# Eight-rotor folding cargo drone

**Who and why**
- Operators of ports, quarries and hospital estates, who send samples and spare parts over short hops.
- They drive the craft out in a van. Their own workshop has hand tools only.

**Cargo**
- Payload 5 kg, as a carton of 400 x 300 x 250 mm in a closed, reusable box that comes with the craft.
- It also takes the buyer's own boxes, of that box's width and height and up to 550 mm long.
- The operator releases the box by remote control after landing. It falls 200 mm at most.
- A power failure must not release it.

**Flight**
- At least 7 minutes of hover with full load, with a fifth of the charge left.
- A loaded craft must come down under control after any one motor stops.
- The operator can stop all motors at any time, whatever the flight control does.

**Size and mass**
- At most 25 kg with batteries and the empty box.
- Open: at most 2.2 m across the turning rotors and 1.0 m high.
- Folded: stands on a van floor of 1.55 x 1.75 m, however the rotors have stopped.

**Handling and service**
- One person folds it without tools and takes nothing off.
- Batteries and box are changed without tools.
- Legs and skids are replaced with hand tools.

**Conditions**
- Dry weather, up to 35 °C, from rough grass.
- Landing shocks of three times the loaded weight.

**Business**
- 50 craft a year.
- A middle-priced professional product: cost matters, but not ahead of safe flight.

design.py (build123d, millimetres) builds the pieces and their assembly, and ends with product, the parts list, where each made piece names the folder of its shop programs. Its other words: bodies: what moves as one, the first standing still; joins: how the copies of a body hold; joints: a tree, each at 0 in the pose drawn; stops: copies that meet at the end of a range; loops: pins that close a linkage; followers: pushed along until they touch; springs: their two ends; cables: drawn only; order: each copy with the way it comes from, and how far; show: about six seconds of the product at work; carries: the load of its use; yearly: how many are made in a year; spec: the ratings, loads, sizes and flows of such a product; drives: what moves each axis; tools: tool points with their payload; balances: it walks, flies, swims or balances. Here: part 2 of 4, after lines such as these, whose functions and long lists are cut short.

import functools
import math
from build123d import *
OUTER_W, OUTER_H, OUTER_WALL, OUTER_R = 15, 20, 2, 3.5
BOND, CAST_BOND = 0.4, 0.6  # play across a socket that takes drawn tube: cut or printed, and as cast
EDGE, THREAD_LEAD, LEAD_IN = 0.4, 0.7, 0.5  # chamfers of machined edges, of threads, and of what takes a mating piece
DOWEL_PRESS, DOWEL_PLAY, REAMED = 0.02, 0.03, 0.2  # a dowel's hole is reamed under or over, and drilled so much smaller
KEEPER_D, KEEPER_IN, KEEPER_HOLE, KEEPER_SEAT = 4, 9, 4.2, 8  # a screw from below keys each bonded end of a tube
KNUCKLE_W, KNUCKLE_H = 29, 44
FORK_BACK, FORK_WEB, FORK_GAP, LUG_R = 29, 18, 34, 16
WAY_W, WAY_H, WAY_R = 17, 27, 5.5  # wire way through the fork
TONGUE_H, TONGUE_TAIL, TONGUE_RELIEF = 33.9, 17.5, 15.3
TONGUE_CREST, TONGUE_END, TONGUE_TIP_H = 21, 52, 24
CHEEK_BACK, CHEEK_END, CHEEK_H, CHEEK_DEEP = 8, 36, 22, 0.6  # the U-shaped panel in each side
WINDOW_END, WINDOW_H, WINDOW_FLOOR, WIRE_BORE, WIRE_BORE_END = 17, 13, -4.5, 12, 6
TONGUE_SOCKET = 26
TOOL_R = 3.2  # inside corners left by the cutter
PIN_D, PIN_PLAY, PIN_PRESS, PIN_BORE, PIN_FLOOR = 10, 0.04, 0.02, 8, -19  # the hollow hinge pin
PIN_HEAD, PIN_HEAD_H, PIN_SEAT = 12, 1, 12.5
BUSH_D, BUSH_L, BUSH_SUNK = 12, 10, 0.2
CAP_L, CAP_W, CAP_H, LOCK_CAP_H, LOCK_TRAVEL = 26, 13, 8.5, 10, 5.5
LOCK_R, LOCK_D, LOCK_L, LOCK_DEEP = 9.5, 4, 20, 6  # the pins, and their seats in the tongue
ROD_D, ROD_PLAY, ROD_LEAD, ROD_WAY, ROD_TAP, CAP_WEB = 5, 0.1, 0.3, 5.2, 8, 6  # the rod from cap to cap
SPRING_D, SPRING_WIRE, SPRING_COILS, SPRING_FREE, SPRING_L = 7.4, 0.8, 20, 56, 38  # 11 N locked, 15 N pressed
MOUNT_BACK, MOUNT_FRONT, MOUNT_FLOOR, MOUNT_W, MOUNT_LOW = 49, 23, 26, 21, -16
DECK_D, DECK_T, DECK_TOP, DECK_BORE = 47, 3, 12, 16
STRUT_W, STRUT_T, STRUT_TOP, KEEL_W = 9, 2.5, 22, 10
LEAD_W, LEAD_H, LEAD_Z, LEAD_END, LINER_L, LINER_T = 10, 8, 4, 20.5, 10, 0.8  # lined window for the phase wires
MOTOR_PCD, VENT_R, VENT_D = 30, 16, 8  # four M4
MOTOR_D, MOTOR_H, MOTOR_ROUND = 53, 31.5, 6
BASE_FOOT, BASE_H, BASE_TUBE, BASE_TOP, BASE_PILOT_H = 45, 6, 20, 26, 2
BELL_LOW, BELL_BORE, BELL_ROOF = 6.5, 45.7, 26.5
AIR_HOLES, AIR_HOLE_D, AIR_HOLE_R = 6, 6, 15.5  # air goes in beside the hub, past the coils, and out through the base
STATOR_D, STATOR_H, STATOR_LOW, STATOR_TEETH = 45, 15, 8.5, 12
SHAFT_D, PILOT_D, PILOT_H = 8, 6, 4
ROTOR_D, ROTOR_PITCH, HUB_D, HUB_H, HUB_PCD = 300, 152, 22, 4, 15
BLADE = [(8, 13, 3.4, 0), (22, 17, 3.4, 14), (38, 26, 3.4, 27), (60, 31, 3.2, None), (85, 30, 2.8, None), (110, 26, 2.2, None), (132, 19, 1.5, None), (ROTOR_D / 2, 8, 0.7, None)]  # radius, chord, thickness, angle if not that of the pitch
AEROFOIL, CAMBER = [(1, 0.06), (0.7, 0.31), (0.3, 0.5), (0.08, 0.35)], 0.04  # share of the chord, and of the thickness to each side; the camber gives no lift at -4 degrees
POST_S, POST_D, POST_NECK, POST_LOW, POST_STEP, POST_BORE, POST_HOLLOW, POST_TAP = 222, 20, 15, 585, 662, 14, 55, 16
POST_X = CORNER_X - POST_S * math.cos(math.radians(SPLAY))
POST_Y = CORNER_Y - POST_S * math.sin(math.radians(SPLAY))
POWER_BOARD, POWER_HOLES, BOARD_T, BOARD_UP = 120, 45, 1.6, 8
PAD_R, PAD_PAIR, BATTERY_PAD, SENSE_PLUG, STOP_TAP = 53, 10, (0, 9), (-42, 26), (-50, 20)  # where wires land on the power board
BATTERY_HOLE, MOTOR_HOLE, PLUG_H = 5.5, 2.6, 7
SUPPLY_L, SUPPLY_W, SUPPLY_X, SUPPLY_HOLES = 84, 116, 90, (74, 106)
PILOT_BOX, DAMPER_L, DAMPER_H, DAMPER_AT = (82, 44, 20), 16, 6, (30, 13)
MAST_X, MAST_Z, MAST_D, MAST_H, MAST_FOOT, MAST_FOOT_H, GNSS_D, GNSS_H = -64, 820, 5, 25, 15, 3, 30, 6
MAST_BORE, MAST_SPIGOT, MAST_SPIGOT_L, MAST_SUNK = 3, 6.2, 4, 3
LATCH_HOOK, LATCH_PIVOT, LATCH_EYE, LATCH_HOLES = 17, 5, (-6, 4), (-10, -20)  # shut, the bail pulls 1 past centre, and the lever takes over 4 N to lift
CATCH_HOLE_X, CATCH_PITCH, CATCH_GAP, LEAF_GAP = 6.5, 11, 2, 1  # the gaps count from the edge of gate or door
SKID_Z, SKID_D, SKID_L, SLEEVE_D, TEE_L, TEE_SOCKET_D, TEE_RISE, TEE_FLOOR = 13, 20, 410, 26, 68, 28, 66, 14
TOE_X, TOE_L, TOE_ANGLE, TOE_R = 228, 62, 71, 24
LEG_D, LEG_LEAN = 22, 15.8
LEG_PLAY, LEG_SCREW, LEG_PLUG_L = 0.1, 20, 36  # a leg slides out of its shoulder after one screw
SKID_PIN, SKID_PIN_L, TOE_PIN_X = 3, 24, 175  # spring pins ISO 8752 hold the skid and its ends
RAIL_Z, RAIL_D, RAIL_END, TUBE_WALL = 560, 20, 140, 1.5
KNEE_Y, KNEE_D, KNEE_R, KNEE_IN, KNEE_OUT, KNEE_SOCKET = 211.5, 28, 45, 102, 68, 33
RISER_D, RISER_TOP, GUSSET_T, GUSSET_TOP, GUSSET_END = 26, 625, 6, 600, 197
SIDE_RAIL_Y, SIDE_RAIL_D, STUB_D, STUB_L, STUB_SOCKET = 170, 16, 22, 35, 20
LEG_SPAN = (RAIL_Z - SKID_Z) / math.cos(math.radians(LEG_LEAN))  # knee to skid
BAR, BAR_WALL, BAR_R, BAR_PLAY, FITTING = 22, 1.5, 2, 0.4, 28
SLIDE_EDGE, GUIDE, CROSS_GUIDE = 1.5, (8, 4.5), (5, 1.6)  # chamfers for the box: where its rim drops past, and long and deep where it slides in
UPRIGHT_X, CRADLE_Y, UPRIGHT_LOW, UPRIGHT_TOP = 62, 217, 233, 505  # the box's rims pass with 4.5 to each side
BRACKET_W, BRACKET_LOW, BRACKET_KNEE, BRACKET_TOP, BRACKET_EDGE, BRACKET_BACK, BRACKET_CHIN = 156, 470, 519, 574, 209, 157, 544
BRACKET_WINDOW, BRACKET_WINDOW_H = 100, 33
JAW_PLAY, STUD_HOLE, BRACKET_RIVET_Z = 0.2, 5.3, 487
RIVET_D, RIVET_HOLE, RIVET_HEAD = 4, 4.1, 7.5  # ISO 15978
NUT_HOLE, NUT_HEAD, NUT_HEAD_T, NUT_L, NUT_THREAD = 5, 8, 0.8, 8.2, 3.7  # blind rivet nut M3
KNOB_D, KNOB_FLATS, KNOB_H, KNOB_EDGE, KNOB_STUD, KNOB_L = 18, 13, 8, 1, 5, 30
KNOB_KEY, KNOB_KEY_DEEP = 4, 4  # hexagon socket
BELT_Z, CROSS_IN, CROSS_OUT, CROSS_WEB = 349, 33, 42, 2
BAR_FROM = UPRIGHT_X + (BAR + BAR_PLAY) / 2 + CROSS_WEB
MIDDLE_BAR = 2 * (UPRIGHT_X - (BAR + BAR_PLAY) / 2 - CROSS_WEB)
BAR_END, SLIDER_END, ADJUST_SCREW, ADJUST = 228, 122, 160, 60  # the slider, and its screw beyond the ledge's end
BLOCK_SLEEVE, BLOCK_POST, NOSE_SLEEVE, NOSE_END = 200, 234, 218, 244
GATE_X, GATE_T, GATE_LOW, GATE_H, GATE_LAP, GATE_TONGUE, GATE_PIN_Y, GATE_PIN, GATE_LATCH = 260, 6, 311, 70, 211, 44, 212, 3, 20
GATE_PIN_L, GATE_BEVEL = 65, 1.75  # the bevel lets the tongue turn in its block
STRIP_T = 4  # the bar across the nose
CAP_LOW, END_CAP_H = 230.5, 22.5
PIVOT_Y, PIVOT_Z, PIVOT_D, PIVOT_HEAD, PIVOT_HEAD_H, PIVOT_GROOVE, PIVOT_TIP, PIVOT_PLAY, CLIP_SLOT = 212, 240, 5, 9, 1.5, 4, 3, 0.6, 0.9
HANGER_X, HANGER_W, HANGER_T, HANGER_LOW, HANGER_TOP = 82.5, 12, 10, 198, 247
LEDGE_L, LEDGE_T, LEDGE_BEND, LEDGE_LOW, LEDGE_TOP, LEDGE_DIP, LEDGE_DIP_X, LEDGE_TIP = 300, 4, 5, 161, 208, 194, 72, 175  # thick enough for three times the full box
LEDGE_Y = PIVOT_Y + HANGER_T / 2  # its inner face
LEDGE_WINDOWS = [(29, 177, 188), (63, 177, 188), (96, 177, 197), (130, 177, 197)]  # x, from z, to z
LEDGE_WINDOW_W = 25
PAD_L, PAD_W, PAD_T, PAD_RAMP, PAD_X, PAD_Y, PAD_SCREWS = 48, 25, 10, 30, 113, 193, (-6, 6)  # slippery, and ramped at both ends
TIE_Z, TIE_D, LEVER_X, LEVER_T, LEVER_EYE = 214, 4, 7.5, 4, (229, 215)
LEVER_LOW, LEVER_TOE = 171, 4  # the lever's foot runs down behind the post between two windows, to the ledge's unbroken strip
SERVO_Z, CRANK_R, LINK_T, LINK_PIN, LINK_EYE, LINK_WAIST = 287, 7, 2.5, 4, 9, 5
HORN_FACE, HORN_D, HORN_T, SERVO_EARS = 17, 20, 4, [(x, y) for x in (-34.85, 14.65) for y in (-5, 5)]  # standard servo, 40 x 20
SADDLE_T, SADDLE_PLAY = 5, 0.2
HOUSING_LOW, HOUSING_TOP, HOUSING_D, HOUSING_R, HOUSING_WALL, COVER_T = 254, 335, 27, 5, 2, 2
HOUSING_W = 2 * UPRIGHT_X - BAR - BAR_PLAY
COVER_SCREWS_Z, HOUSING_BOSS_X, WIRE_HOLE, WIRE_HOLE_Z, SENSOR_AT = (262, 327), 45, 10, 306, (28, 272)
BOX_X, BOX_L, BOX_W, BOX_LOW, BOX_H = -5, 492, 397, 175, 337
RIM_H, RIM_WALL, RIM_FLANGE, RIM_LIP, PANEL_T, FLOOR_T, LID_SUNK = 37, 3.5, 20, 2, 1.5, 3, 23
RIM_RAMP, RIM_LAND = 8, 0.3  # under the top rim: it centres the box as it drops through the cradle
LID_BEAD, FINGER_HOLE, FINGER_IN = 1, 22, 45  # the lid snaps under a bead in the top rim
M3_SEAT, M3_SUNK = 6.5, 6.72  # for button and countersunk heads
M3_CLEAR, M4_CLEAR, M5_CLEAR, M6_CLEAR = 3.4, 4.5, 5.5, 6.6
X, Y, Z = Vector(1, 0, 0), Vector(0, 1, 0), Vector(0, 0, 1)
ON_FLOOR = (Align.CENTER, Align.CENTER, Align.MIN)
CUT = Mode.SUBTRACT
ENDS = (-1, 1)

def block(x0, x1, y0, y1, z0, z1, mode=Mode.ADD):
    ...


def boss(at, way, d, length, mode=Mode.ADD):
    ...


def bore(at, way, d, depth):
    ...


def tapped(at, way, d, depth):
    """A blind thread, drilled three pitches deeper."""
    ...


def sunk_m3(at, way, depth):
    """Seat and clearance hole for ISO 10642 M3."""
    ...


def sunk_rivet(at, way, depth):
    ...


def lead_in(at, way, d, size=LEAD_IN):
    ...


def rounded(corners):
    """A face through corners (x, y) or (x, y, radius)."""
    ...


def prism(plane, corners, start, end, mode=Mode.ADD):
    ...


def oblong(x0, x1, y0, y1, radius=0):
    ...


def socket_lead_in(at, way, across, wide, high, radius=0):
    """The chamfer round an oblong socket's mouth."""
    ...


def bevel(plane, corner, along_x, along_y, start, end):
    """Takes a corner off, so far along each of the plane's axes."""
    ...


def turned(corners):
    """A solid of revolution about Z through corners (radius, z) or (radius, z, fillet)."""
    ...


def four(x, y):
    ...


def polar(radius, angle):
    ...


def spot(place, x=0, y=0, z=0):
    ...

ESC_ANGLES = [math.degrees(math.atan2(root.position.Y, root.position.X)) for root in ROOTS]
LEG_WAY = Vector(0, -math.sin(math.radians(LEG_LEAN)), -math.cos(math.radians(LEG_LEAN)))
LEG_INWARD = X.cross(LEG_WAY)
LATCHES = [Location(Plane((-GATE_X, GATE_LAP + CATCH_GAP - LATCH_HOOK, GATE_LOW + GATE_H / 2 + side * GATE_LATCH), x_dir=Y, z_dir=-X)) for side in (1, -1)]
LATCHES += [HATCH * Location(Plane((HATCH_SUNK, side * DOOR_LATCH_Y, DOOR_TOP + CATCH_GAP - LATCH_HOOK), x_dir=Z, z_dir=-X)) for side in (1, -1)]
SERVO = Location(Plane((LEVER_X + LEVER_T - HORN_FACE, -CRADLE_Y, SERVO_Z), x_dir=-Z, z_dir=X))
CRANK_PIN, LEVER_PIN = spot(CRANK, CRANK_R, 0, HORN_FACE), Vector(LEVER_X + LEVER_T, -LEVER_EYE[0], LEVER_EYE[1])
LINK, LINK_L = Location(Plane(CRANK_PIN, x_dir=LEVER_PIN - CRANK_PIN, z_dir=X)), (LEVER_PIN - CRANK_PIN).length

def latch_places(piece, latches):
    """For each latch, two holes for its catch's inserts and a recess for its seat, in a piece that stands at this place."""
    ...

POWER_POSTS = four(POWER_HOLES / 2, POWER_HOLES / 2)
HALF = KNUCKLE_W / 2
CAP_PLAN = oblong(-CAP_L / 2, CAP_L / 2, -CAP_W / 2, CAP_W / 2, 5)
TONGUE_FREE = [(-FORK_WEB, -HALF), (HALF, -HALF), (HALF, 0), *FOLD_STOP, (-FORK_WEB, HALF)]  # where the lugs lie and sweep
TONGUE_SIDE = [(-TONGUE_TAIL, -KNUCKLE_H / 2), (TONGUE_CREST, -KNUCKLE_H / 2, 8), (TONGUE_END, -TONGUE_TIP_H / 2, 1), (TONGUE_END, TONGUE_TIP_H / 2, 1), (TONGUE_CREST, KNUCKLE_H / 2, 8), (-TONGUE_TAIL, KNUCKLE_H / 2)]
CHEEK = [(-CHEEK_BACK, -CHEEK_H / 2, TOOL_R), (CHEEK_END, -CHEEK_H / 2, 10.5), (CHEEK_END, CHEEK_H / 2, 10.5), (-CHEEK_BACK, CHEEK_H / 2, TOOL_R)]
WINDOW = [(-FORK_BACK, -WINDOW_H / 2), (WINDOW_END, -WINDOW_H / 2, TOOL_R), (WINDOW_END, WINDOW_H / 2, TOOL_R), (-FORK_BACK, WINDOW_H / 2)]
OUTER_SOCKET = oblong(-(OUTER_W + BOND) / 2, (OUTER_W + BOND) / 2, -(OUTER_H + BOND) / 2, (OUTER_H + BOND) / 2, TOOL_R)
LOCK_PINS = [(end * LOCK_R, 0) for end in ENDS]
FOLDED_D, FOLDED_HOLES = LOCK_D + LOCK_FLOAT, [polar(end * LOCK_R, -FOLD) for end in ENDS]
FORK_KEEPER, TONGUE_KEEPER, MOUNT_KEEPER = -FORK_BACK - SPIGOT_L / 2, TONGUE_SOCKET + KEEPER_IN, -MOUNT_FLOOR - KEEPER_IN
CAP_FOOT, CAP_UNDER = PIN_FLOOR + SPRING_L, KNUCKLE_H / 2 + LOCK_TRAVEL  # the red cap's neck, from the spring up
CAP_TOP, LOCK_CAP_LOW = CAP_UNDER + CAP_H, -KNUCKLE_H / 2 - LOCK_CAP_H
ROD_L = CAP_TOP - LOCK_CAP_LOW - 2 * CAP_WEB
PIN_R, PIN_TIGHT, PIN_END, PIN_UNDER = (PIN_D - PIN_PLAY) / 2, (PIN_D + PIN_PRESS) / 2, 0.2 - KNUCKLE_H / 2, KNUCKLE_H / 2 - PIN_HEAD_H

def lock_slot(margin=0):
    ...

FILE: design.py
def make_tongue():
    with BuildPart() as tongue:
        prism(Plane.XZ, TONGUE_SIDE, -HALF, HALF)
        with BuildSketch() as corner:  # the tail is round on the side to which the arm folds
            Rectangle(FORK_WEB, HALF, align=(Align.MAX, Align.MIN))
            Circle(TONGUE_TAIL, mode=CUT)
        extrude(corner.sketch, amount=KNUCKLE_H, both=True, mode=CUT)
        for side in (-1, 1):
            prism(Plane.XY, TONGUE_FREE, side * TONGUE_H / 2, side * KNUCKLE_H, CUT)
            bore((0, 0, side * TONGUE_H / 2), side * Z, 2 * TONGUE_RELIEF, KNUCKLE_H)
            tail = [edge for edge in tongue.edges().filter_by_position(Axis.X, -FORK_WEB, -TONGUE_TAIL / 2) if math.isclose(edge.center().Z, side * TONGUE_H / 2)]
            chamfer(tail, LEAD_IN)
            lead_in((0, 0, side * TONGUE_H / 2), -side * Z, BUSH_D, EDGE)
            prism(Plane.XZ, CHEEK, side * (HALF - CHEEK_DEEP), side * HALF, CUT)
        Hole(BUSH_D / 2)
        prism(Plane.XZ, WINDOW, -HALF, -WINDOW_FLOOR, CUT)
        prism(Plane.YZ, OUTER_SOCKET, TONGUE_SOCKET, TONGUE_END, CUT)
        bore((TONGUE_SOCKET, 0, 0), -X, WIRE_BORE, TONGUE_SOCKET - WIRE_BORE_END)
        socket_lead_in((TONGUE_END, 0, 0), -X, Y, OUTER_W + BOND, OUTER_H + BOND, TOOL_R)
        for x, y in LOCK_PINS:
            mouth = Plane((x, y, -TONGUE_H / 2))
            extrude(mouth * lock_slot(), amount=LOCK_DEEP, mode=CUT)
            extrude(mouth * lock_slot(EDGE), amount=2 * EDGE, taper=45, mode=CUT)
            bore(mouth.origin, Z, LOCK_D - REAMED, LOCK_DEEP + 1)
        for x, y in FOLDED_HOLES:
            bore((x, y, -TONGUE_H / 2), Z, FOLDED_D, LOCK_DEEP)
            lead_in((x, y, -TONGUE_H / 2), Z, FOLDED_D, EDGE)
        bore((TONGUE_KEEPER, 0, 0), -Z, KEEPER_D, KNUCKLE_H / 2)
        bore((TONGUE_KEEPER, 0, MOUNT_LOW), -Z, KEEPER_SEAT, KNUCKLE_H / 2)
    return tongue.part


def make_hinge_pin():
    """Tight in the upper lug only. Its bore guides the red cap, and its floor bears the lock's spring."""
    top, step = KNUCKLE_H / 2, FORK_GAP / 2
    with BuildPart() as pin:
        turned([(0, PIN_END), (PIN_R - LEAD_IN, PIN_END), (PIN_R, PIN_END + LEAD_IN), (PIN_R, step), (PIN_TIGHT, step), (PIN_TIGHT, PIN_UNDER), (PIN_HEAD / 2, PIN_UNDER), (PIN_HEAD / 2, top), (0, top)])
        Hole(ROD_WAY / 2)
        bore((0, 0, top), -Z, PIN_BORE, top - PIN_FLOOR)
        lead_in((0, 0, top), -Z, PIN_BORE, EDGE)
    return pin.part


def rod_seat(mouth, crown):
    """A cap's socket for the lock's rod, and the hole for the screw from its crown."""
    way = Z * math.copysign(1, crown - mouth)
    bore((0, 0, mouth), way, ROD_D + ROD_PLAY, abs(crown - mouth) - CAP_WEB)
    lead_in((0, 0, mouth), way, ROD_D + ROD_PLAY, ROD_LEAD)
    sunk_m3((0, 0, crown), -way, CAP_WEB)


def make_red_cap():
    with BuildPart() as cap:
        boss((0, 0, CAP_FOOT), Z, PIN_BORE - ROD_PLAY, CAP_UNDER - CAP_FOOT)
        prism(Plane.XY, CAP_PLAN, CAP_UNDER, CAP_TOP)
        chamfer(cap.edges().group_by(Axis.Z)[-1], EDGE)
        rod_seat(CAP_FOOT, CAP_TOP)
    return cap.part


def make_lock_cap():
    with BuildPart() as cap:
        prism(Plane.XY, CAP_PLAN, LOCK_CAP_LOW, -KNUCKLE_H / 2)
        chamfer(cap.edges().group_by(Axis.Z)[0], EDGE)
        rod_seat(-KNUCKLE_H / 2, LOCK_CAP_LOW)
        for x, y in LOCK_PINS:
            bore((x, y, LOCK_CAP_LOW), Z, LOCK_D - DOWEL_PRESS, LOCK_CAP_H)
            lead_in((x, y, -KNUCKLE_H / 2), -Z, LOCK_D - DOWEL_PRESS, EDGE)
    return cap.part


def tapped_rod(d, length, depth):
    """M3 in both ends."""
    with BuildPart() as rod:
        boss((0, 0, 0), Z, d, length)
        chamfer(rod.edges().filter_by(GeomType.CIRCLE), EDGE)
        tapped((0, 0, 0), Z, 3, depth)
        tapped((0, 0, length), -Z, 3, depth)
    return rod.part


def make_lock_rod():
    return tapped_rod(ROD_D, ROD_L, ROD_TAP)


def make_lock_spring():
    return round_tube(SPRING_D, SPRING_WIRE, SPRING_L)


DECK_LOW = DECK_TOP - DECK_T
STRUT_RUN = (STRUT_TOP - KEEL_W / 2) / (DECK_LOW - MOUNT_LOW)
STRUT_IN = STRUT_TOP - STRUT_T * math.hypot(1, STRUT_RUN)
KEEL_IN = STRUT_IN - STRUT_RUN * (DECK_LOW - MOUNT_LOW - STRUT_T)
VEE_INSIDE = [(-KEEL_IN, MOUNT_LOW + STRUT_T, TOOL_R), (KEEL_IN, MOUNT_LOW + STRUT_T, TOOL_R), (STRUT_IN, DECK_LOW, TOOL_R), (-STRUT_IN, DECK_LOW, TOOL_R)]
VEE_OUTSIDE = [(KEEL_W / 2, MOUNT_LOW), (DECK_D, MOUNT_LOW), (DECK_D, DECK_LOW), (STRUT_TOP, DECK_LOW, WAY_R)]
MOUNT_WINDOW = oblong(-MOUNT_FRONT, -STRUT_W / 2, MOUNT_LOW + STRUT_T, DECK_LOW, TOOL_R)
MOUNT_UNDER = [(-MOUNT_BACK, MOUNT_W / 2), (-MOUNT_FRONT, MOUNT_W / 2), (-MOUNT_FRONT, KEEL_W / 2, TOOL_R), (-STRUT_W / 2, KEEL_W / 2, TOOL_R), (-STRUT_W / 2, DECK_D), (STRUT_W / 2, DECK_D)]
MOUNT_UNDER += [(c[0], -c[1], *c[2:]) for c in MOUNT_UNDER[::-1]]
LEAD_WINDOW = oblong(-LEAD_W / 2, LEAD_W / 2, LEAD_Z - LEAD_H / 2, LEAD_Z + LEAD_H / 2, TOOL_R)
LEAD_SLOT = oblong(-VENT_R - 5, -VENT_R + 5, -LEAD_W / 2, LEAD_W / 2, TOOL_R)
MOTOR_SCREWS = [polar(MOTOR_PCD / 2, angle) for angle in range(45, 360, 90)]


def mount_plan():
    with BuildSketch() as plan:
        Circle(DECK_D / 2)
        Rectangle(MOUNT_BACK, MOUNT_W, align=(Align.MAX, Align.CENTER))
        fillet(plan.vertices().filter_by_position(Axis.X, -DECK_D / 2, -DECK_D / 4), WAY_R)
    return plan.sketch


def make_motor_mount():
    """A deck on a V of two struts, tied back to the socket by a keel."""
    with BuildPart() as mount:
        extrude(Pos(0, 0, MOUNT_LOW) * mount_plan(), amount=DECK_TOP - MOUNT_LOW)
        with BuildSketch(Plane.XY.offset(MOUNT_LOW)):
            Rectangle(3 * MOUNT_BACK, 3 * DECK_D)
            add(rounded(MOUNT_UNDER), mode=CUT)
        extrude(amount=DECK_LOW - MOUNT_LOW, mode=CUT)
        for side in (-1, 1):
            prism(Plane.YZ, [(side * y, *rest) for y, *rest in VEE_OUTSIDE], -STRUT_W / 2 - TOOL_R, STRUT_W / 2, CUT)
        prism(Plane.YZ, VEE_INSIDE, -STRUT_W / 2 - 1, STRUT_W / 2, CUT)
        prism(Plane.XZ, MOUNT_WINDOW, -DECK_D / 2, DECK_D / 2, CUT)
        prism(Plane.YZ, OUTER_SOCKET, -MOUNT_BACK, -MOUNT_FLOOR, CUT)
        socket_lead_in((-MOUNT_BACK, 0, 0), X, Y, OUTER_W + BOND, OUTER_H + BOND, TOOL_R)
        bore((MOUNT_KEEPER, 0, 0), -Z, KEEPER_D, -MOUNT_LOW)
        prism(Plane.YZ, LEAD_WINDOW, -MOUNT_FLOOR, -LEAD_END, CUT)
        prism(Plane.XY, LEAD_SLOT, DECK_LOW - TOOL_R, DECK_TOP, CUT)
        bore((0, 0, DECK_TOP), -Z, DECK_BORE, DECK_T + TOOL_R)
        lead_in((0, 0, DECK_TOP), -Z, DECK_BORE)
        for (x, y), d in [((VENT_R, 0), VENT_D), *[(screw, M4_CLEAR) for screw in MOTOR_SCREWS]]:
            bore((x, y, DECK_LOW), Z, d, DECK_T)
    return mount.part


# ---- Motor and rotors, bought
ROTOR_SCREWS = [(end * HUB_PCD / 2, 0) for end in ENDS]


def make_motor_base():
    pilot = (DECK_BORE - PIN_PLAY) / 2
    with BuildPart() as base:
        turned([(0, -BASE_PILOT_H), (pilot - EDGE, -BASE_PILOT_H), (pilot, EDGE - BASE_PILOT_H), (pilot, 0), (BASE_FOOT / 2, 0), (MOTOR_D / 2, BASE_H), (BASE_TUBE / 2, BASE_H), (BASE_TUBE / 2, BASE_TOP), (0, BASE_TOP)])
        Hole(SHAFT_D / 2)
        for x, y in MOTOR_SCREWS:
            bore((x, y, 0), Z, 4, BASE_H)
        for x in (-VENT_R, VENT_R):
            bore((x, 0, 0), Z, VENT_D, BASE_H)
    return base.part


def make_motor_bell():
    """With its magnets and its shaft."""
    pilot, shaft, tip = (PILOT_D - PIN_PLAY) / 2, (SHAFT_D - PIN_PLAY) / 2, MOTOR_H + PILOT_H
    with BuildPart() as bell:
        turned([(MOTOR_D / 2, BELL_LOW), (MOTOR_D / 2, MOTOR_H, MOTOR_ROUND), (0, MOTOR_H), (0, BELL_ROOF), (BELL_BORE / 2, BELL_ROOF), (BELL_BORE / 2, BELL_LOW)])
        turned([(0, 0), (shaft, 0), (shaft, MOTOR_H), (pilot, MOTOR_H), (pilot, tip - EDGE), (pilot - EDGE, tip), (0, tip)])
        for x, y in ROTOR_SCREWS:
            bore((x, y, MOTOR_H), -Z, 3, MOTOR_H - BELL_ROOF)
        with PolarLocations(AIR_HOLE_R, AIR_HOLES, 180 / AIR_HOLES):
            Hole(AIR_HOLE_D / 2)
    return bell.part


def make_stator():
    with BuildPart() as stator:
        with BuildSketch(Plane.XY.offset(STATOR_LOW)):
            Circle(STATOR_D / 2)
            Circle(STATOR_D / 2 - 1.3, mode=CUT)
            with PolarLocations(STATOR_D / 2, STATOR_TEETH, 180 / STATOR_TEETH):
                Rectangle(5, 2, mode=CUT)
            with PolarLocations(STATOR_D / 2 - 5.5, STATOR_TEETH):
                Rectangle(10, 3)
            Circle(BASE_TUBE / 2 + 3)
            Circle(BASE_TUBE / 2, mode=CUT)
        extrude(amount=STATOR_H)
        with Locations((0, 0, STATOR_LOW + STATOR_H / 2)):
            with PolarLocations(STATOR_D / 2 - 5.5, STATOR_TEETH):
                Box(7, 6.6, STATOR_H + 3.6)  # the coils
    return stator.part


def blade_section(chord, thick):
    """About the middle of its camber line, with the leading edge at -X."""
    def at(share, half):
        return (share - 0.5) * chord, half * thick - CAMBER * chord * (2 * share - 1) ** 2

    with BuildSketch() as section:
        with BuildLine():
            skin = Spline(*[at(share, half) for share, half in AEROFOIL], at(0, 0), *[at(share, -half) for share, half in AEROFOIL[::-1]])
            Line(skin @ 1, skin @ 0)
        make_face()
    return section.sketch


@functools.cache
def make_clockwise_rotor():
    """Two blades; it turns clockwise, seen from above."""
    with BuildPart() as blade:
        for radius, chord, thick, angle in BLADE:
            angle = math.degrees(math.atan(ROTOR_PITCH / (math.tau * radius))) if angle is None else angle
            with BuildSketch(Plane((radius, 0, MOTOR_H + HUB_H / 2 + min(radius - BLADE[0][0], 25) / 12), x_dir=Y, z_dir=X)):
                add(blade_section(chord, thick), rotation=-angle)
        loft()
    with BuildPart() as rotor:
        boss((0, 0, MOTOR_H), Z, HUB_D, HUB_H)
        add([blade.part, blade.part.rotate(Axis.Z, 180)])
        bore((0, 0, MOTOR_H), Z, PILOT_D, 2 * HUB_H)
        for x, y in ROTOR_SCREWS:
            bore((x, y, MOTOR_H), Z, 3.2, HUB_H)
            bore((x, y, MOTOR_H + HUB_H), Z, M3_SEAT, HUB_H)
    return rotor.part


def make_anticlockwise_rotor():
    with BuildPart() as rotor:
        add(mirror(make_clockwise_rotor(), Plane.XZ, mode=Mode.PRIVATE))
    return rotor.part


# ---- Landing gear
def round_tube(d, wall, length):
    with BuildPart() as tube:
        boss((0, 0, 0), Z, d, length)
        Hole(d / 2 - wall)
    return tube.part


LEG_FROM = KNEE_OUT - KNEE_SOCKET
LEG_L = LEG_SPAN - LEG_FROM - TEE_FLOOR
LEG_PLUG_D, LEG_SEAT = LEG_D - 2 * TUBE_WALL - BOND / 2, KNEE_D / 2 - 0.6  # the seat of the screw's head counts from the leg's axis
LEG_MOUTH, LEG_SCREW_AT = (Vector(0, -KNEE_Y, 0) + LEG_WAY * along for along in (KNEE_OUT, LEG_FROM + LEG_SCREW))
SIDE_RAIL_L = 2 * (POST_X - STUB_L + STUB_SOCKET)


def make_leg():
    with BuildPart() as leg:
        add(round_tube(LEG_D, TUBE_WALL, LEG_L))
        bore((0, 0, LEG_SCREW), X, KEEPER_HOLE, LEG_D)
    return leg.part


def make_leg_plug():
    """Bonded into the leg's top: it takes the screw, and keeps the tube round in its socket."""
    with BuildPart() as plug:
        boss((0, 0, 0), Z, LEG_PLUG_D, LEG_PLUG_L)
        chamfer(plug.edges().filter_by(GeomType.CIRCLE), LEAD_IN)
        bore((LEG_PLUG_D / 2, 0, LEG_SCREW), -X, KEEPER_D, LEG_PLUG_D)
    return plug.part


SKID_PINS = (-TOE_PIN_X, -POST_X, POST_X, TOE_PIN_X)


def make_skid():
    with BuildPart() as skid:
        add(round_tube(SKID_D, TUBE_WALL, SKID_L))
        for x in SKID_PINS:
            bore((-SKID_D, 0, SKID_L / 2 + x), X, SKID_PIN, 2 * SKID_D)
    return skid.part


def make_cross_rail():
    return round_tube(RAIL_D, TUBE_WALL, 2 * RAIL_END)


def make_side_rail():
    with BuildPart() as rail:
        add(round_tube(SIDE_RAIL_D, TUBE_WALL, SIDE_RAIL_L))
        for end in (-1, 1):  # the red knobs' studs pass here
            bore((0, -SIDE_RAIL_D, SIDE_RAIL_L / 2 + end * UPRIGHT_X), Y, STUD_HOLE, 2 * SIDE_RAIL_D)
    return rail.part


def shoulder_sockets(hand):
    """Mouth, way, diameter and depth of each cast socket; the origin is on the cross rail's axis, under the hull's middle."""
    return [
        (Vector(0, -KNEE_IN, 0), -Y, RAIL_D + CAST_BOND, RAIL_END - KNEE_IN),
        (Vector(0, -POST_Y, RISER_TOP - RAIL_Z), -Z, POST_D + CAST_BOND, RISER_TOP - POST_LOW),
        (Vector(hand * STUB_L, -SIDE_RAIL_Y, 0), -hand * X, SIDE_RAIL_D + CAST_BOND, STUB_SOCKET),
    ]


@functools.cache
def shoulder_body(hand):
    knee = Vector(0, -KNEE_Y, 0)
    with BuildPart() as riser:
        boss((0, -POST_Y, 0), Z, RISER_D, RISER_TOP - RAIL_Z)
    with BuildPart() as gusset:
        prism(Plane.YZ, [(-POST_Y, 0), (-GUSSET_END - 3, 0), (-GUSSET_END + 8, 24, 20), (-POST_Y - RISER_D / 2 - 2, GUSSET_TOP - RAIL_Z), (-POST_Y, GUSSET_TOP - RAIL_Z)], -GUSSET_T / 2, GUSSET_T / 2)
    with BuildPart() as stub:
        boss((0, -SIDE_RAIL_Y, 0), hand * X, STUB_D, STUB_L)
    with BuildPart() as body:
        with BuildLine():
            path = FilletPolyline((0, -KNEE_IN, 0), knee, knee + LEG_WAY * KNEE_OUT, radius=KNEE_R)
        with BuildSketch(Plane((0, -KNEE_IN, 0), x_dir=Z, z_dir=-Y)):
            Circle(KNEE_D / 2)
        sweep(path=path)
        add([riser.part, gusset.part, stub.part])
        fillet(body.edges(Select.NEW), 1)
    return body.part


@functools.cache
def shoulder_casting(hand):
    with BuildPart() as casting:
        add(shoulder_body(hand))
        for mouth, way, d, depth in shoulder_sockets(hand):
            bore(mouth, way, d, depth)
            lead_in(mouth, way, d)
        with Locations(Plane(LEG_SCREW_AT + LEG_INWARD * LEG_SEAT, x_dir=X, z_dir=LEG_INWARD)):  # a flat for the leg's screw
            Box(KNEE_D, KEEPER_SEAT, 1, align=ON_FLOOR, mode=CUT)
    return casting.part


@functools.cache
def make_shoulder(hand):
    with BuildPart() as shoulder:
        add(shoulder_casting(hand))
        bore(LEG_MOUTH, -LEG_WAY, LEG_D + LEG_PLAY, KNEE_SOCKET)
        lead_in(LEG_MOUTH, -LEG_WAY, LEG_D + LEG_PLAY)
        bore(LEG_SCREW_AT, LEG_INWARD, M4_CLEAR, KNEE_D / 2)
    return shoulder.part


def make_right_hand_shoulder():
    return make_shoulder(1)


def make_left_hand_shoulder():
    return make_shoulder(-1)


def make_skid_tee():
    with BuildPart() as tee:
        boss((-TEE_L / 2, 0, 0), X, SLEEVE_D, TEE_L)
        with BuildSketch(Plane.XY.offset(2)):
            Circle(SLEEVE_D / 2 - 0.5)
        with BuildSketch(Plane.XY.offset(TEE_FLOOR)):
            Circle(TEE_SOCKET_D / 2)
        loft()
        boss((0, 0, TEE_FLOOR), Z, TEE_SOCKET_D, TEE_RISE - TEE_FLOOR)
        bore((-TEE_L / 2, 0, 0), X, SKID_D + BOND, TEE_L)
        bore((0, 0, TEE_RISE), -Z, LEG_D + BOND, TEE_RISE - TEE_FLOOR)
        for mouth, way, d in (((0, 0, TEE_RISE), -Z, LEG_D), ((-TEE_L / 2, 0, 0), X, SKID_D), ((TEE_L / 2, 0, 0), -X, SKID_D)):
            lead_in(mouth, way, d + BOND)
        level = Vector(0, *polar(1, LEG_LEAN))
        bore(-level * SLEEVE_D, level, SKID_PIN, 2 * SLEEVE_D)
    return tee.part


def make_skid_end():
    """The origin is on the skid's axis, at its middle."""
    start, toe = POST_X + TEE_L / 2, polar(TOE_L, TOE_ANGLE)
    with BuildPart() as end:
        with BuildLine():
            path = FilletPolyline((start, 0, 0), (TOE_X, 0, 0), (TOE_X + toe[0], 0, toe[1]), radius=TOE_R)
        with BuildSketch(Plane.YZ.offset(start)):
            Circle(SLEEVE_D / 2)
        sweep(path=path)
        fillet(end.faces().sort_by(Axis.Z)[-1].edges(), 2)
        bore((start, 0, 0), X, SKID_D + BOND, SKID_L / 2 + 0.5 - start)
        lead_in((start, 0, 0), X, SKID_D + BOND)
        bore((TOE_PIN_X, -SLEEVE_D, 0), Y, SKID_PIN, 2 * SLEEVE_D)
    return end.part


# ---- Cradle
SOCKET, FIT = (BAR + BAR_PLAY) / 2, FITTING / 2
COVER_Y = CRADLE_Y - BAR / 2 - NUT_HEAD_T  # the cover lies on the rivet nuts' heads
KNOB_INSERT_Z = BRACKET_CHIN - RAIL_Z
FITTING_SECTION = sorted(four(FIT, FIT - SLIDE_EDGE) + four(FIT - SLIDE_EDGE, FIT), key=lambda corner: math.atan2(corner[1], corner[0]))


def bar_socket(at, way, depth):
    """For the square tube, with a lead-in."""
    extrude(Plane(at, x_dir=Y, z_dir=way) * rounded(oblong(-SOCKET, SOCKET, -SOCKET, SOCKET, BAR_R)), amount=depth, mode=CUT)
    socket_lead_in(at, way, Y, 2 * SOCKET, 2 * SOCKET, BAR_R)


def make_bracket():
    """Its jaws hook over the side rail, whose axis is X, and the red knobs draw them tight."""
    def at(y, z, radius=0):
        return SIDE_RAIL_Y - y, z - RAIL_Z, radius

    out, inner, half = CRADLE_Y + FIT, CRADLE_Y - FIT, BRACKET_W / 2
    y, low, top = SIDE_RAIL_Y - CRADLE_Y, BRACKET_LOW - RAIL_Z, BRACKET_TOP - RAIL_Z
    with BuildPart() as bracket:
        prism(Plane.YZ, [at(out, BRACKET_LOW), at(out, BRACKET_KNEE, 4), at(BRACKET_EDGE, BRACKET_TOP, 2), at(BRACKET_BACK, BRACKET_TOP, 2), at(BRACKET_BACK, BRACKET_CHIN, 2), at(inner - 12, BRACKET_CHIN, 3), at(inner, BRACKET_KNEE - 3), at(inner, BRACKET_LOW)], -half, half)
        sill = BRACKET_KNEE - RAIL_Z
        block(-BRACKET_WINDOW / 2, BRACKET_WINDOW / 2, y - FIT, SIDE_RAIL_Y - inner + 19, sill, sill + BRACKET_WINDOW_H, CUT)
        block(-BRACKET_WINDOW / 2 + 4, BRACKET_WINDOW / 2 - 4, y - FIT + 3, y + FIT, low + 3, sill - 3, CUT)  # hollow on the inner side
        core = [at(out - 4, UPRIGHT_TOP), at(out - 4, BRACKET_KNEE), at(BRACKET_EDGE - 3, BRACKET_TOP - 3), at(SIDE_RAIL_Y + 13, BRACKET_TOP - 3), at(SIDE_RAIL_Y + 13, BRACKET_CHIN + 3), at(inner - 9, BRACKET_CHIN + 3), at(inner + 4, BRACKET_KNEE - 2), at(inner + 4, UPRIGHT_TOP)]
        block(4 - BRACKET_WINDOW / 2, BRACKET_WINDOW / 2 - 4, SIDE_RAIL_Y - BRACKET_EDGE + 3, -13, sill + BRACKET_WINDOW_H, top - 3, CUT)  # and under its top
        jaw, back = (SIDE_RAIL_D + JAW_PLAY) / 2, SIDE_RAIL_Y - BRACKET_BACK
        bore((-half, 0, 0), X, 2 * jaw, BRACKET_W)
        prism(Plane.YZ, [(0, -jaw), (back - 3, -jaw), (back, -jaw - 1), (back, jaw + 1), (back - 3, jaw), (0, jaw)], -half, half, CUT)
        for x in (-UPRIGHT_X, UPRIGHT_X):
            bevel(Plane.XY, (math.copysign(half, x), y + FIT), -math.copysign(GUIDE[0], x), -GUIDE[1], low, sill - 3)
            bar_socket((x, y, low), Z, UPRIGHT_TOP - BRACKET_LOW)
            prism(Plane.YZ, core, x - BAR / 2 + BAR_WALL, x + BAR / 2 - BAR_WALL, CUT)
            sunk_rivet((x, y + FIT, BRACKET_RIVET_Z - RAIL_Z), -Y, 4)
            bore((x, 0, top), -Z, M5_CLEAR, top)
            bore((x, 0, KNOB_INSERT_Z), Z, 6, -KNOB_INSERT_Z)
        bore((UPRIGHT_X, y - 4, UPRIGHT_TOP - RAIL_Z - 3), (0, 1, 1.3), 8, 45)  # way for the servo's cable
    return bracket.part


def make_red_knob():
    with BuildPart() as knob:
        turned([(0, -KNOB_L), (KNOB_STUD / 2 - THREAD_LEAD, -KNOB_L), (KNOB_STUD / 2, THREAD_LEAD - KNOB_L), (KNOB_STUD / 2, 0), (KNOB_D / 2, 0), (KNOB_D / 2, KNOB_H - KNOB_EDGE), (KNOB_D / 2 - KNOB_EDGE, KNOB_H), (0, KNOB_H)])
        for side in ENDS:
            block(-KNOB_D / 2, KNOB_D / 2, side * KNOB_FLATS / 2, side * KNOB_D, 0, KNOB_H, CUT)
        bore((0, 0, KNOB_H), -Z, KNOB_KEY + 0.1, KNOB_KEY_DEEP + 1)
        with BuildSketch(Plane.XY.offset(KNOB_H)):
            RegularPolygon(KNOB_KEY / 2, 6, major_radius=False)
        extrude(amount=-KNOB_KEY_DEEP, mode=CUT)
    return knob.part


UPRIGHT_HOLES = [(z - UPRIGHT_LOW, d) for d, heights in ((NUT_HOLE, COVER_SCREWS_Z), (RIVET_HOLE, (BELT_Z, BRACKET_RIVET_Z))) for z in heights]


def square_tube(length):
    with BuildPart() as tube:
        with BuildSketch():
            RectangleRounded(BAR, BAR, BAR_R)
            RectangleRounded(BAR - 2 * BAR_WALL, BAR - 2 * BAR_WALL, BAR_R - BAR_WALL, mode=CUT)
        extrude(amount=length)
    return tube.part


def make_upright(wired=False):
    with BuildPart() as upright:
        add(square_tube(UPRIGHT_TOP - UPRIGHT_LOW))
        for z, d in UPRIGHT_HOLES:  # for rivet nuts and rivets
            bore((0, BAR / 2, z), -Y, d, BAR_WALL)
        bore((-BAR, CRADLE_Y - PIVOT_Y, PIVOT_Z - UPRIGHT_LOW), X, PIVOT_D + 0.1, 2 * BAR)
        if wired:
            bore((-BAR / 2, 0, WIRE_HOLE_Z - UPRIGHT_LOW), X, WIRE_HOLE, BAR_WALL)
    return upright.part


def make_wired_upright():
    return make_upright(True)


def make_middle_bar():
    return square_tube(MIDDLE_BAR)


def adjuster_slot():  # beneath
    with BuildSketch(Plane.XZ.offset(BAR / 2)) as slot:
        with Locations((0, ADJUST_SCREW + ADJUST / 2 - BAR_FROM)):
            SlotOverall(ADJUST + 4.1, M4_CLEAR, rotation=90)
    return slot.sketch


def make_side_bar():
    with BuildPart() as bar:
        add(square_tube(BAR_END - BAR_FROM))
        extrude(adjuster_slot(), amount=-BAR_WALL, mode=CUT)
    return bar.part

def make_cross():
    """Joins an upright (Z) to the middle bar (-X) and a side bar (+X)."""
    with BuildPart() as cross:
        prism(Plane.YZ, FITTING_SECTION, -CROSS_IN, CROSS_OUT)
        for side, reach in zip(ENDS, (CROSS_IN, CROSS_OUT)):
            bar_socket((0, 0, side * FIT), -side * Z, FIT)
            bar_socket((side * reach, 0, 0), -side * X, reach - SOCKET - CROSS_WEB)
            bevel(Plane.XY, (side * reach, FIT), -side * CROSS_GUIDE[0], -CROSS_GUIDE[1], -FIT, FIT)
        sunk_rivet((0, FIT, 0), -Y, 4)
    return cross.part


def make_end_cap():
    with BuildPart() as cap:
        prism(Plane.XY, FITTING_SECTION, 0, END_CAP_H)
        bevel(Plane.YZ, (FIT, END_CAP_H), -1, -2, -FIT, FIT)
        bar_socket((0, 0, END_CAP_H), -Z, END_CAP_H + CAP_LOW - UPRIGHT_LOW)
        bore((-FIT, CRADLE_Y - PIVOT_Y, PIVOT_Z - CAP_LOW), X, PIVOT_D + 0.3, FITTING)
    return cap.part


def corner_block(sleeve, end):
    """What all corner blocks share, along +X from the cradle's middle: a sleeve over the side bar and a slider in it."""
    floor = BAR_WALL - BAR / 2
    with BuildPart() as corner:
        prism(Plane.YZ, FITTING_SECTION, sleeve, end)
        bar_socket((sleeve, 0, 0), X, BAR_END - sleeve)
        prism(Plane.YZ, oblong(floor + 0.25, -floor - 0.25, floor, -floor - 0.5, 1.5), SLIDER_END, BAR_END)
        chamfer(corner.edges().group_by(Axis.X)[0], 0.8)
        bore((ADJUST_SCREW, 0, floor), Z, 5, BAR)
    return corner.part


def make_nose_block():
    with BuildPart() as nose:
        add(corner_block(NOSE_SLEEVE, NOSE_END))
        for y in (-6, 6):
            bore((NOSE_END, y, 0), -X, 4, 8)
    return nose.part


def make_nose_bar():
    with BuildPart() as strip:
        prism(Plane.XY, oblong(-CRADLE_Y - FIT, CRADLE_Y + FIT, -BAR / 2, BAR / 2, 3), 0, STRIP_T)
        bevel(Plane.YZ, (BAR / 2, 0), -SLIDE_EDGE, SLIDE_EDGE, -CRADLE_Y - FIT, CRADLE_Y + FIT)
        for x in STRIP_HOLES:
            bore((x, 0, 0), Z, M3_CLEAR, STRIP_T)
    return strip.part


STRIP_HOLES = [side * CRADLE_Y + y for side in (-1, 1) for y in (-6, 6)]
GATE_MID = GATE_LOW + GATE_H / 2
TAIL_BLOCKS = [Location((0, side * CRADLE_Y, BELT_Z), (0, 0, 180)) for side in (-1, 1)]  # hinge, latch
GATE_AXIS = Vector(GATE_T / 2 - GATE_X, -GATE_PIN_Y, GATE_MID)


def tail_block(end, mouth, inner):
    """The box slides in at mouth, past the face on the side inner."""
    low, top = GATE_LOW - BELT_Z, GATE_LOW + GATE_H - BELT_Z
    with BuildPart() as post:
        add(corner_block(BLOCK_SLEEVE, BLOCK_POST))
        prism(Plane.XY, oblong(BLOCK_POST, end, -FIT, FIT, 2), low, top)
        bevel(Plane.XY, (mouth, inner * FIT), -GUIDE[0], -inner * GUIDE[1], low, top)
        bevel(Plane.YZ, (inner * FIT, top), -inner * SLIDE_EDGE, -SLIDE_EDGE, BLOCK_POST, end)
    return post.part


def make_hinge_block():
    pin = spot(TAIL_BLOCKS[0].inverse(), *GATE_AXIS)
    with BuildPart() as post:
        add(tail_block(GATE_X + 1, GATE_X + 1, -1))
        block(pin.X - GATE_T, GATE_X + 1, -FIT, pin.Y + GATE_T / 2 + 0.7, pin.Z - GATE_TONGUE / 2 - 0.4, pin.Z + GATE_TONGUE / 2 + 0.4, CUT)
        bore((pin.X, pin.Y, pin.Z - GATE_H / 2), Z, GATE_PIN + BOND / 2, GATE_PIN_L)
    return post.part


def make_latch_block():
    with BuildPart() as post:
        add(tail_block(GATE_X, GATE_X - GATE_T, 1))
        block(GATE_X - GATE_T, GATE_X, CRADLE_Y - GATE_LAP - LEAF_GAP, FIT, -GATE_H, GATE_H, CUT)
        latch_places(TAIL_BLOCKS[1], (0, 1))
    return post.part


GATE_SHOULDER = CRADLE_Y - FIT - 1
GATE_OUTLINE = [(-GATE_PIN_Y - GATE_T / 2, -GATE_TONGUE / 2), (-GATE_SHOULDER, -GATE_TONGUE / 2, 1.6), (-GATE_SHOULDER, -GATE_H / 2, 1), (GATE_LAP, -GATE_H / 2, 1)]
GATE_OUTLINE += [(c[0], -c[1], *c[2:]) for c in GATE_OUTLINE[::-1]]
GATE = Location(Plane((-GATE_X, 0, GATE_MID), x_dir=Y, z_dir=X))
GATE_HOLES = [spot(GATE.inverse() * latch, x) for latch in LATCHES[:2] for x in LATCH_HOLES]


def make_gate():
    """Lies flat: X along it, Z from its outer face inward."""
    with BuildPart() as gate:
        prism(Plane.XY, GATE_OUTLINE, 0, GATE_T)
        chamfer(gate.edges().filter_by(Axis.Y).group_by(Axis.X)[0], GATE_BEVEL)
        bevel(Plane.YZ, (GATE_H / 2, GATE_T), -SLIDE_EDGE, -SLIDE_EDGE, -GATE_SHOULDER, GATE_LAP)
        bevel(Plane.XZ, (GATE_LAP, GATE_T), -LEAF_GAP, -LEAF_GAP, -GATE_H / 2, GATE_H / 2)  # to ride onto the seats
        bore((-GATE_PIN_Y, -GATE_H / 2, GATE_T / 2), Y, GATE_PIN + 0.1, GATE_H)
        for hole in GATE_HOLES:
            sunk_m3((hole.X, hole.Y, GATE_T), -Z, GATE_T)
    return gate.part


LEDGE_FOOT, LEDGE_FLOOR = LEDGE_Y - LEDGE_TIP, LEDGE_LOW + LEDGE_T
LEDGE_WALL = [(-LEDGE_L / 2, LEDGE_TOP - LEDGE_FLOOR, 8), (-LEDGE_DIP_X, LEDGE_TOP - LEDGE_FLOOR), (-LEDGE_DIP_X, LEDGE_DIP - LEDGE_FLOOR, 1.5)]
LEDGE_WALL += [(-corner[0], *corner[1:]) for corner in LEDGE_WALL[::-1]]
LEDGE_WALL_WINDOWS = [oblong(-6, 6, *[z - LEDGE_FLOOR for z in LEDGE_WINDOWS[0][1:]], 1.5)]
LEDGE_WALL_WINDOWS += [oblong(side * x - LEDGE_WINDOW_W / 2, side * x + LEDGE_WINDOW_W / 2, z0 - LEDGE_FLOOR, z1 - LEDGE_FLOOR, 1.5) for x, z0, z1 in LEDGE_WINDOWS for side in ENDS]
LEDGE_FOOT_WINDOWS = [oblong(side * x - 8.5, side * x + 8.5, 12, LEDGE_FOOT - 6, 1.5) for x, *_ in LEDGE_WINDOWS for side in ENDS]
LEDGE_HOLES = [(end * PAD_X, LEDGE_Y - PAD_Y + y) for end in ENDS for y in PAD_SCREWS]


def make_ledge():
    """An angle; the origin is where the planes of its inner faces meet."""
    t, r, half = LEDGE_T, LEDGE_BEND, LEDGE_L / 2
    with BuildPart() as ledge:
        prism(Plane.YZ, [(-t, 2 * r), (-t, -t, r + t), (LEDGE_FOOT, -t), (LEDGE_FOOT, 0), (0, 0, r), (0, 2 * r)], -half, half)
        prism(Plane.XZ, [(-half, 2 * r), *LEDGE_WALL, (half, 2 * r)], 0, t)
        extrude([Plane.XZ * rounded(window) for window in LEDGE_WALL_WINDOWS], amount=t, dir=-Y, mode=CUT)
        extrude([rounded(window) for window in LEDGE_FOOT_WINDOWS], amount=t, dir=-Z, mode=CUT)
        for x, y in LEDGE_HOLES:
            bore((x, y, 0), -Z, M3_CLEAR, t)
    return ledge.part


def make_hanger():
    """The origin is on the pivot."""
    with BuildPart() as hanger:
        block(-HANGER_W / 2, HANGER_W / 2, -HANGER_T / 2, HANGER_T / 2, HANGER_LOW - PIVOT_Z, HANGER_TOP - PIVOT_Z)
        bore((-HANGER_W, 0, 0), X, PIVOT_D, 2 * HANGER_W)
        bore((-HANGER_W, 0, TIE_Z - PIVOT_Z), X, TIE_D + 0.1, 2 * HANGER_W)
    return hanger.part


def make_tie_rod():
    with BuildPart() as rod:
        boss((0, 0, 0), Z, TIE_D, 2 * HANGER_X + HANGER_W)
    return rod.part


def make_ledge_lever():
    """Lies flat, X inward and Y up from the pivot; it stands on the ledge's upper edge, and its foot is welded along the inner face."""
    def at(y, z, radius=0):
        return PIVOT_Y - y, z - PIVOT_Z, radius

    eye, inner, outer, tip = at(*LEVER_EYE), PIVOT_Y - HANGER_T / 2, LEDGE_Y + LEDGE_T, LEVER_EYE[0] + 5
    low, top = TIE_Z - 6.5, TIE_Z + 6.5
    with BuildPart() as lever:
        prism(Plane.XY, [
            at(LEDGE_Y, LEVER_LOW), at(LEDGE_Y - LEVER_TOE, LEVER_LOW), at(inner, low, 4), at(inner, top, 4),
            at(tip, top, 4), at(tip, low + 2, 4), at(outer, low - 2, 4), at(outer, LEDGE_DIP), at(LEDGE_Y, LEDGE_DIP),
        ], 0, LEVER_T)
        bore((0, TIE_Z - PIVOT_Z, 0), Z, TIE_D + 0.1, LEVER_T)
        bore((*eye[:2], 0), Z, 3, LEVER_T)
    return lever.part


PAD_RUN = PAD_T / math.tan(math.radians(PAD_RAMP))


def make_ledge_pad():
    half, high = PAD_L / 2, PAD_T / 2
    with BuildPart() as pad:
        prism(Plane.XZ, [(-half, -high), (half, -high), (half - PAD_RUN, high), (PAD_RUN - half, high)], -PAD_W / 2, PAD_W / 2)
        for y in PAD_SCREWS:
            bore((0, y, -high), Z, 3, PAD_T)
    return pad.part


PIVOT_L = HANGER_X + HANGER_W / 2 + PIVOT_PLAY - (UPRIGHT_X - FIT)  # from under the head to the groove


def make_pivot_pin():
    r, groove, end = (PIVOT_D - PIN_PLAY) / 2, -PIVOT_L - CLIP_SLOT, -PIVOT_L - PIVOT_TIP
    with BuildPart() as pin:
        turned([(0, end), (r - EDGE, end), (r, end + EDGE), (r, groove), (PIVOT_GROOVE / 2, groove), (PIVOT_GROOVE / 2, -PIVOT_L), (r, -PIVOT_L), (r, 0), (PIVOT_HEAD / 2, 0), (PIVOT_HEAD / 2, PIVOT_HEAD_H), (0, PIVOT_HEAD_H)])
    return pin.part


def make_link():
    with BuildPart() as link:
        with BuildSketch() as flat:
            Rectangle(LINK_L, LINK_WAIST, align=(Align.MIN, Align.CENTER))
            with Locations((0, 0), (LINK_L, 0)):
                Circle(LINK_EYE / 2)
            fillet([corner for corner in flat.vertices() if abs(corner.Y) > 1], 4)
            with Locations((0, 0), (LINK_L, 0)):
                Circle(LINK_PIN / 2, mode=CUT)
        extrude(amount=LINK_T)
    return link.part


HOUSING_BOSSES = four(HOUSING_BOSS_X, (HOUSING_TOP - HOUSING_LOW) / 2 - 5)
HOUSING_MID = (HOUSING_TOP + HOUSING_LOW) / 2
HOUSING = Location(Plane((0, -COVER_Y, HOUSING_MID), x_dir=X, z_dir=-Y))
EAR_SCREWS = [SERVO * Pos(x, y, 2.5) for x, y in SERVO_EARS]


def make_servo_housing():
    """An open box that lies on its rim: X along the cradle, Y up, Z outward. Its inside is."""
    wide, high, wall, deep = HOUSING_W / 2, (HOUSING_TOP - HOUSING_LOW) / 2, HOUSING_WALL, HOUSING_D - HOUSING_WALL
    servo, pin = (HOUSING.inverse() * SERVO).position, spot(HOUSING.inverse(), *CRANK_PIN)
    saddle = pin.X - SADDLE_PLAY - SADDLE_T
    with BuildPart() as housing:
        prism(Plane.XZ, [(-wide, 0), (wide, 0), (wide, HOUSING_D, HOUSING_R), (-wide, HOUSING_D, HOUSING_R)], -high, high)
        prism(Plane.XZ, [(wall - wide, 0), (wide - wall, 0), (wide - wall, deep, HOUSING_R - wall), (wall - wide, deep, HOUSING_R - wall)], wall - high, high - wall, CUT)
        block(saddle, saddle + SADDLE_T, servo.Y + HORN_D / 2 + SADDLE_PLAY, high - wall, 0, deep)  # in a hard landing the horn bears on this saddle, which spares the servo's shaft
        bore((saddle, WIRE_HOLE_Z + 1 - HOUSING_MID, servo.Z), X, WIRE_HOLE / 2, SADDLE_T)
        for x, y in HOUSING_BOSSES:
            block(x - 4.5, x + 4.5, y - 4, y + 4, 0, deep)
            bore((x, y, 0), Z, 4, 8)
        for y0, y1 in ((wall - high, servo.Y - 10.4), (servo.Y + 30.6, high - wall)):  # the servo's ears lie on these ribs
            block(servo.X - 9, servo.X, y0, y1, 0, deep)
        for screw in EAR_SCREWS:
            hole = (HOUSING.inverse() * screw).position
            bore((servo.X, hole.Y, hole.Z), -X, 2.9, 9)
            bore((wide, hole.Y, hole.Z), -X, 7, wide - saddle)  # for the screw and its driver
        block(pin.X + 0.4, pin.X + 3.4, pin.Y - 3.5, pin.Y + 3.5, pin.Z + LINK_EYE / 2, deep)  # the link's eye stops here, past centre
        bore((wide, pin.Y, pin.Z), -X, 8, wall)  # for the crank's screw
        block(LEVER_X + LEVER_T - 1, LEVER_X + LEVER_T + LINK_T + 1.5, -high, wall - high, 0, deep, CUT)
        bore((wide, WIRE_HOLE_Z - HOUSING_MID, servo.Z), -X, WIRE_HOLE, wall)
    return housing.part


COVER_HOLES = HOUSING_BOSSES + [(side * UPRIGHT_X, z - HOUSING_MID) for side in ENDS for z in COVER_SCREWS_Z]


def make_housing_cover():
    high = (HOUSING_TOP - HOUSING_LOW) / 2
    with BuildPart() as cover:
        prism(Plane.XY, oblong(-UPRIGHT_X - BAR / 2, UPRIGHT_X + BAR / 2, -high, high - 0.5, 3), -COVER_T, 0)
        for x, y in COVER_HOLES:
            sunk_m3((x, y, -COVER_T), Z, COVER_T)
        bore((SENSOR_AT[0], SENSOR_AT[1] - HOUSING_MID, 0), -Z, 6, COVER_T)
    return cover.part


RIM_GROOVE = RIM_WALL + PANEL_T + BOND  # the top rim takes the walls' edges
RIM_INSIDE, LID_LOW = RIM_GROOVE + RIM_LIP, -LID_SUNK - PANEL_T
TOP_RIM = [
    (0, 0), (RIM_INSIDE, 0), (RIM_INSIDE, 4 * LID_BEAD - LID_SUNK), (RIM_INSIDE + LID_BEAD, LID_BEAD - LID_SUNK), (RIM_INSIDE, -LID_SUNK),
    (RIM_INSIDE, LID_LOW), (RIM_FLANGE, LID_LOW), (RIM_FLANGE, LID_LOW - RIM_LIP), (RIM_GROOVE, LID_LOW - RIM_LIP), (RIM_GROOVE, -RIM_LIP),
    (RIM_WALL, -RIM_LIP), (RIM_WALL, -RIM_H - RIM_RAMP / 2), (RIM_WALL - RIM_LAND, -RIM_H - RIM_RAMP / 2), (0, RIM_RAMP / 2 - RIM_H),
]
BOTTOM_RIM = [(0, 0), (0, RIM_H), (RIM_WALL - 1, RIM_H + 2), (RIM_WALL, RIM_H + 2), (RIM_WALL, RIM_WALL), (RIM_FLANGE, RIM_WALL), (RIM_FLANGE, 0)]
WALL_H = BOX_H - RIM_WALL - FLOOR_T - RIM_LIP


def rim(section, length):
    """Mitred at both ends; its outer face lies in the plane XZ."""
    half = length / 2
    with BuildPart() as profile:
        prism(Plane.YZ, section, -half, half)
        prism(Plane.XY, [(-half, 0), (half, 0), (0, half)], -BOX_H, BOX_H, Mode.INTERSECT)
    return profile.part


def panel(long, wide, thick=PANEL_T):
    with BuildPart() as sheet:
        Box(long, wide, thick, align=ON_FLOOR)
    return sheet.part


def make_long_top_rim():
    return rim(TOP_RIM, BOX_L)


def make_short_top_rim():
    return rim(TOP_RIM, BOX_W)


def make_long_bottom_rim():
    return rim(BOTTOM_RIM, BOX_L)


def make_short_bottom_rim():
    return rim(BOTTOM_RIM, BOX_W)


def make_box_side():
    return panel(BOX_L - 2 * RIM_WALL, WALL_H)


def make_box_end():
    return panel(BOX_W - 2 * RIM_WALL - 2 * PANEL_T, WALL_H)


def make_box_floor():
    return panel(BOX_L - 2 * RIM_WALL, BOX_W - 2 * RIM_WALL, FLOOR_T)


def make_box_lid():
    inside = 2 * RIM_INSIDE + BOND
    with BuildPart() as lid:
        add(panel(BOX_L - inside, BOX_W - inside))
        bore((BOX_L / 2 - FINGER_IN, 0, 0), Z, FINGER_HOLE, PANEL_T)
    return lid.part


# ---- Boards
BATTERY_PADS = [(BATTERY_PAD[0], side * BATTERY_PAD[1]) for side in (1, -1)]  # plus, then minus
MOTOR_PADS = [tuple(spot(Rot(0, 0, angle), PAD_R, side * PAD_PAIR / 2))[:2] for angle in ESC_ANGLES for side in (1, -1)]


def make_power_board():
    with BuildPart() as board:
        with BuildSketch():
            RegularPolygon(POWER_BOARD / 2, 8, major_radius=False, rotation=22.5)
            for d, places in ((3.2, POWER_POSTS), (BATTERY_HOLE, BATTERY_PADS), (MOTOR_HOLE, MOTOR_PADS)):
                with Locations(*places):
                    Circle(d / 2, mode=CUT)
        extrude(amount=BOARD_T)
    return board.part


def make_supply_board():
    with BuildPart() as board:
        with BuildSketch():
            RectangleRounded(SUPPLY_L, SUPPLY_W, 3)
            with GridLocations(*SUPPLY_HOLES, 2, 2):
                Circle(1.6, mode=CUT)
        extrude(amount=BOARD_T)
    return board.part


def make_damper():
    with BuildPart() as damper:
        prism(Plane.XY, oblong(-DAMPER_L / 2, DAMPER_L / 2, -DAMPER_L / 2, DAMPER_L / 2, 2), 0, DAMPER_H)
    return damper.part


MAST_TOP = MAST_H + MAST_SUNK
MAST_STEM = [(MAST_D / 2 - EDGE, MAST_TOP), (MAST_D / 2, MAST_TOP - EDGE), (MAST_D / 2, MAST_FOOT_H, 1), (MAST_FOOT / 2, MAST_FOOT_H)]
MAST_ROOT = [(MAST_SPIGOT / 2 - EDGE, -MAST_SPIGOT_L), (MAST_SPIGOT / 2, EDGE - MAST_SPIGOT_L), (MAST_SPIGOT / 2, 0), (MAST_FOOT / 2, 0)]


def make_mast():
    """Hollow for the receiver's lead, and bonded to the canopy."""
    with BuildPart() as mast:
        turned([(0, -MAST_SPIGOT_L), *MAST_ROOT, *MAST_STEM[::-1], (0, MAST_TOP)])
        Hole(MAST_BORE / 2)
    return mast.part


# ---- Bought parts
BUTTON_HEADS = {2.5: (4.7, 1.3, 1.5), 3: (5.7, 1.65, 2), 4: (7.6, 2.2, 2.5), 6: (10.5, 3.3, 4)}  # ISO 7380: across, high, key


@functools.cache
def make_button_screw(d, length):
    across, high, key = BUTTON_HEADS[d]
    socket = RegularPolygon(key / 2, 6, major_radius=False)
    with BuildPart() as screw:
        turned([(0, -length), (0.39 * d, -length), (d / 2, 0.12 * d - length), (d / 2, 0), (across / 2, 0), (across / 2, 0.15 * high), (0.42 * across, 0.55 * high), (0.26 * across, high), (0, high)])
        extrude(Pos(0, 0, high) * socket, amount=-0.7 * high, mode=CUT)
    return screw.part


@functools.cache
def make_sunk_screw(length):
    socket = RegularPolygon(1, 6, major_radius=False)
    with BuildPart() as screw:  # ISO 10642 M3
        turned([(0, -length), (1.2, -length), (1.5, 0.3 - length), (1.5, -1.86), (3.36, 0), (0, 0)])
        extrude(socket, amount=-1.1, mode=CUT)
    return screw.part


def make_ear_screw():
    with BuildPart() as screw:  # 3.5 x 9.5, for plastics
        turned([(0, -9.5), (0.4, -9.5), (1.75, -6.7), (1.75, 0), (3.3, 0), (3.3, 1.6), (2.2, 2.8), (0, 2.8)])
    return screw.part


def make_thumb_screw():
    with BuildPart() as screw:  # M4 x 10, with a high knurled head
        turned([(0, -10), (1.56, -10), (2, -9.5), (2, 0), (4, 0), (4, 6), (8, 6), (8, 9.5), (0, 9.5)])
    return screw.part


def make_link_screw():
    socket = RegularPolygon(1, 6, major_radius=False)
    shoulder, r = LINK_T + 0.3, LINK_PIN / 2 - 0.03
    with BuildPart() as screw:
        turned([(0, -4), (1.5, -4), (1.5, 0), (r, 0), (r, shoulder), (3.25, shoulder), (3.25, shoulder + 2), (0, shoulder + 2)])
        extrude(Pos(0, 0, shoulder + 2) * socket, amount=-1.5, mode=CUT)
    return screw.part


@functools.cache
def make_ring(outside, inside, z0, z1):
    with BuildPart() as ring:
        boss((0, 0, z0), Z, outside, z1 - z0)
        bore((0, 0, z0), Z, inside, z1 - z0)
    return ring.part


def make_dowel(d, length):
    r, tip = d / 2, d / 10
    with BuildPart() as dowel:
        turned([(0, 0), (r - tip, 0), (r, tip), (r, length - tip), (r - tip, length), (0, length)])
    return dowel.part


def make_insert(d, length):
    return make_ring(d + 1, d, -length, 0)


@functools.cache
def make_hexagon(across, d, high):
    with BuildPart() as nut:
        with BuildSketch():
            RegularPolygon(across / 2, 6, major_radius=False)
            Circle(d / 2, mode=CUT)
        extrude(amount=high)
    return nut.part
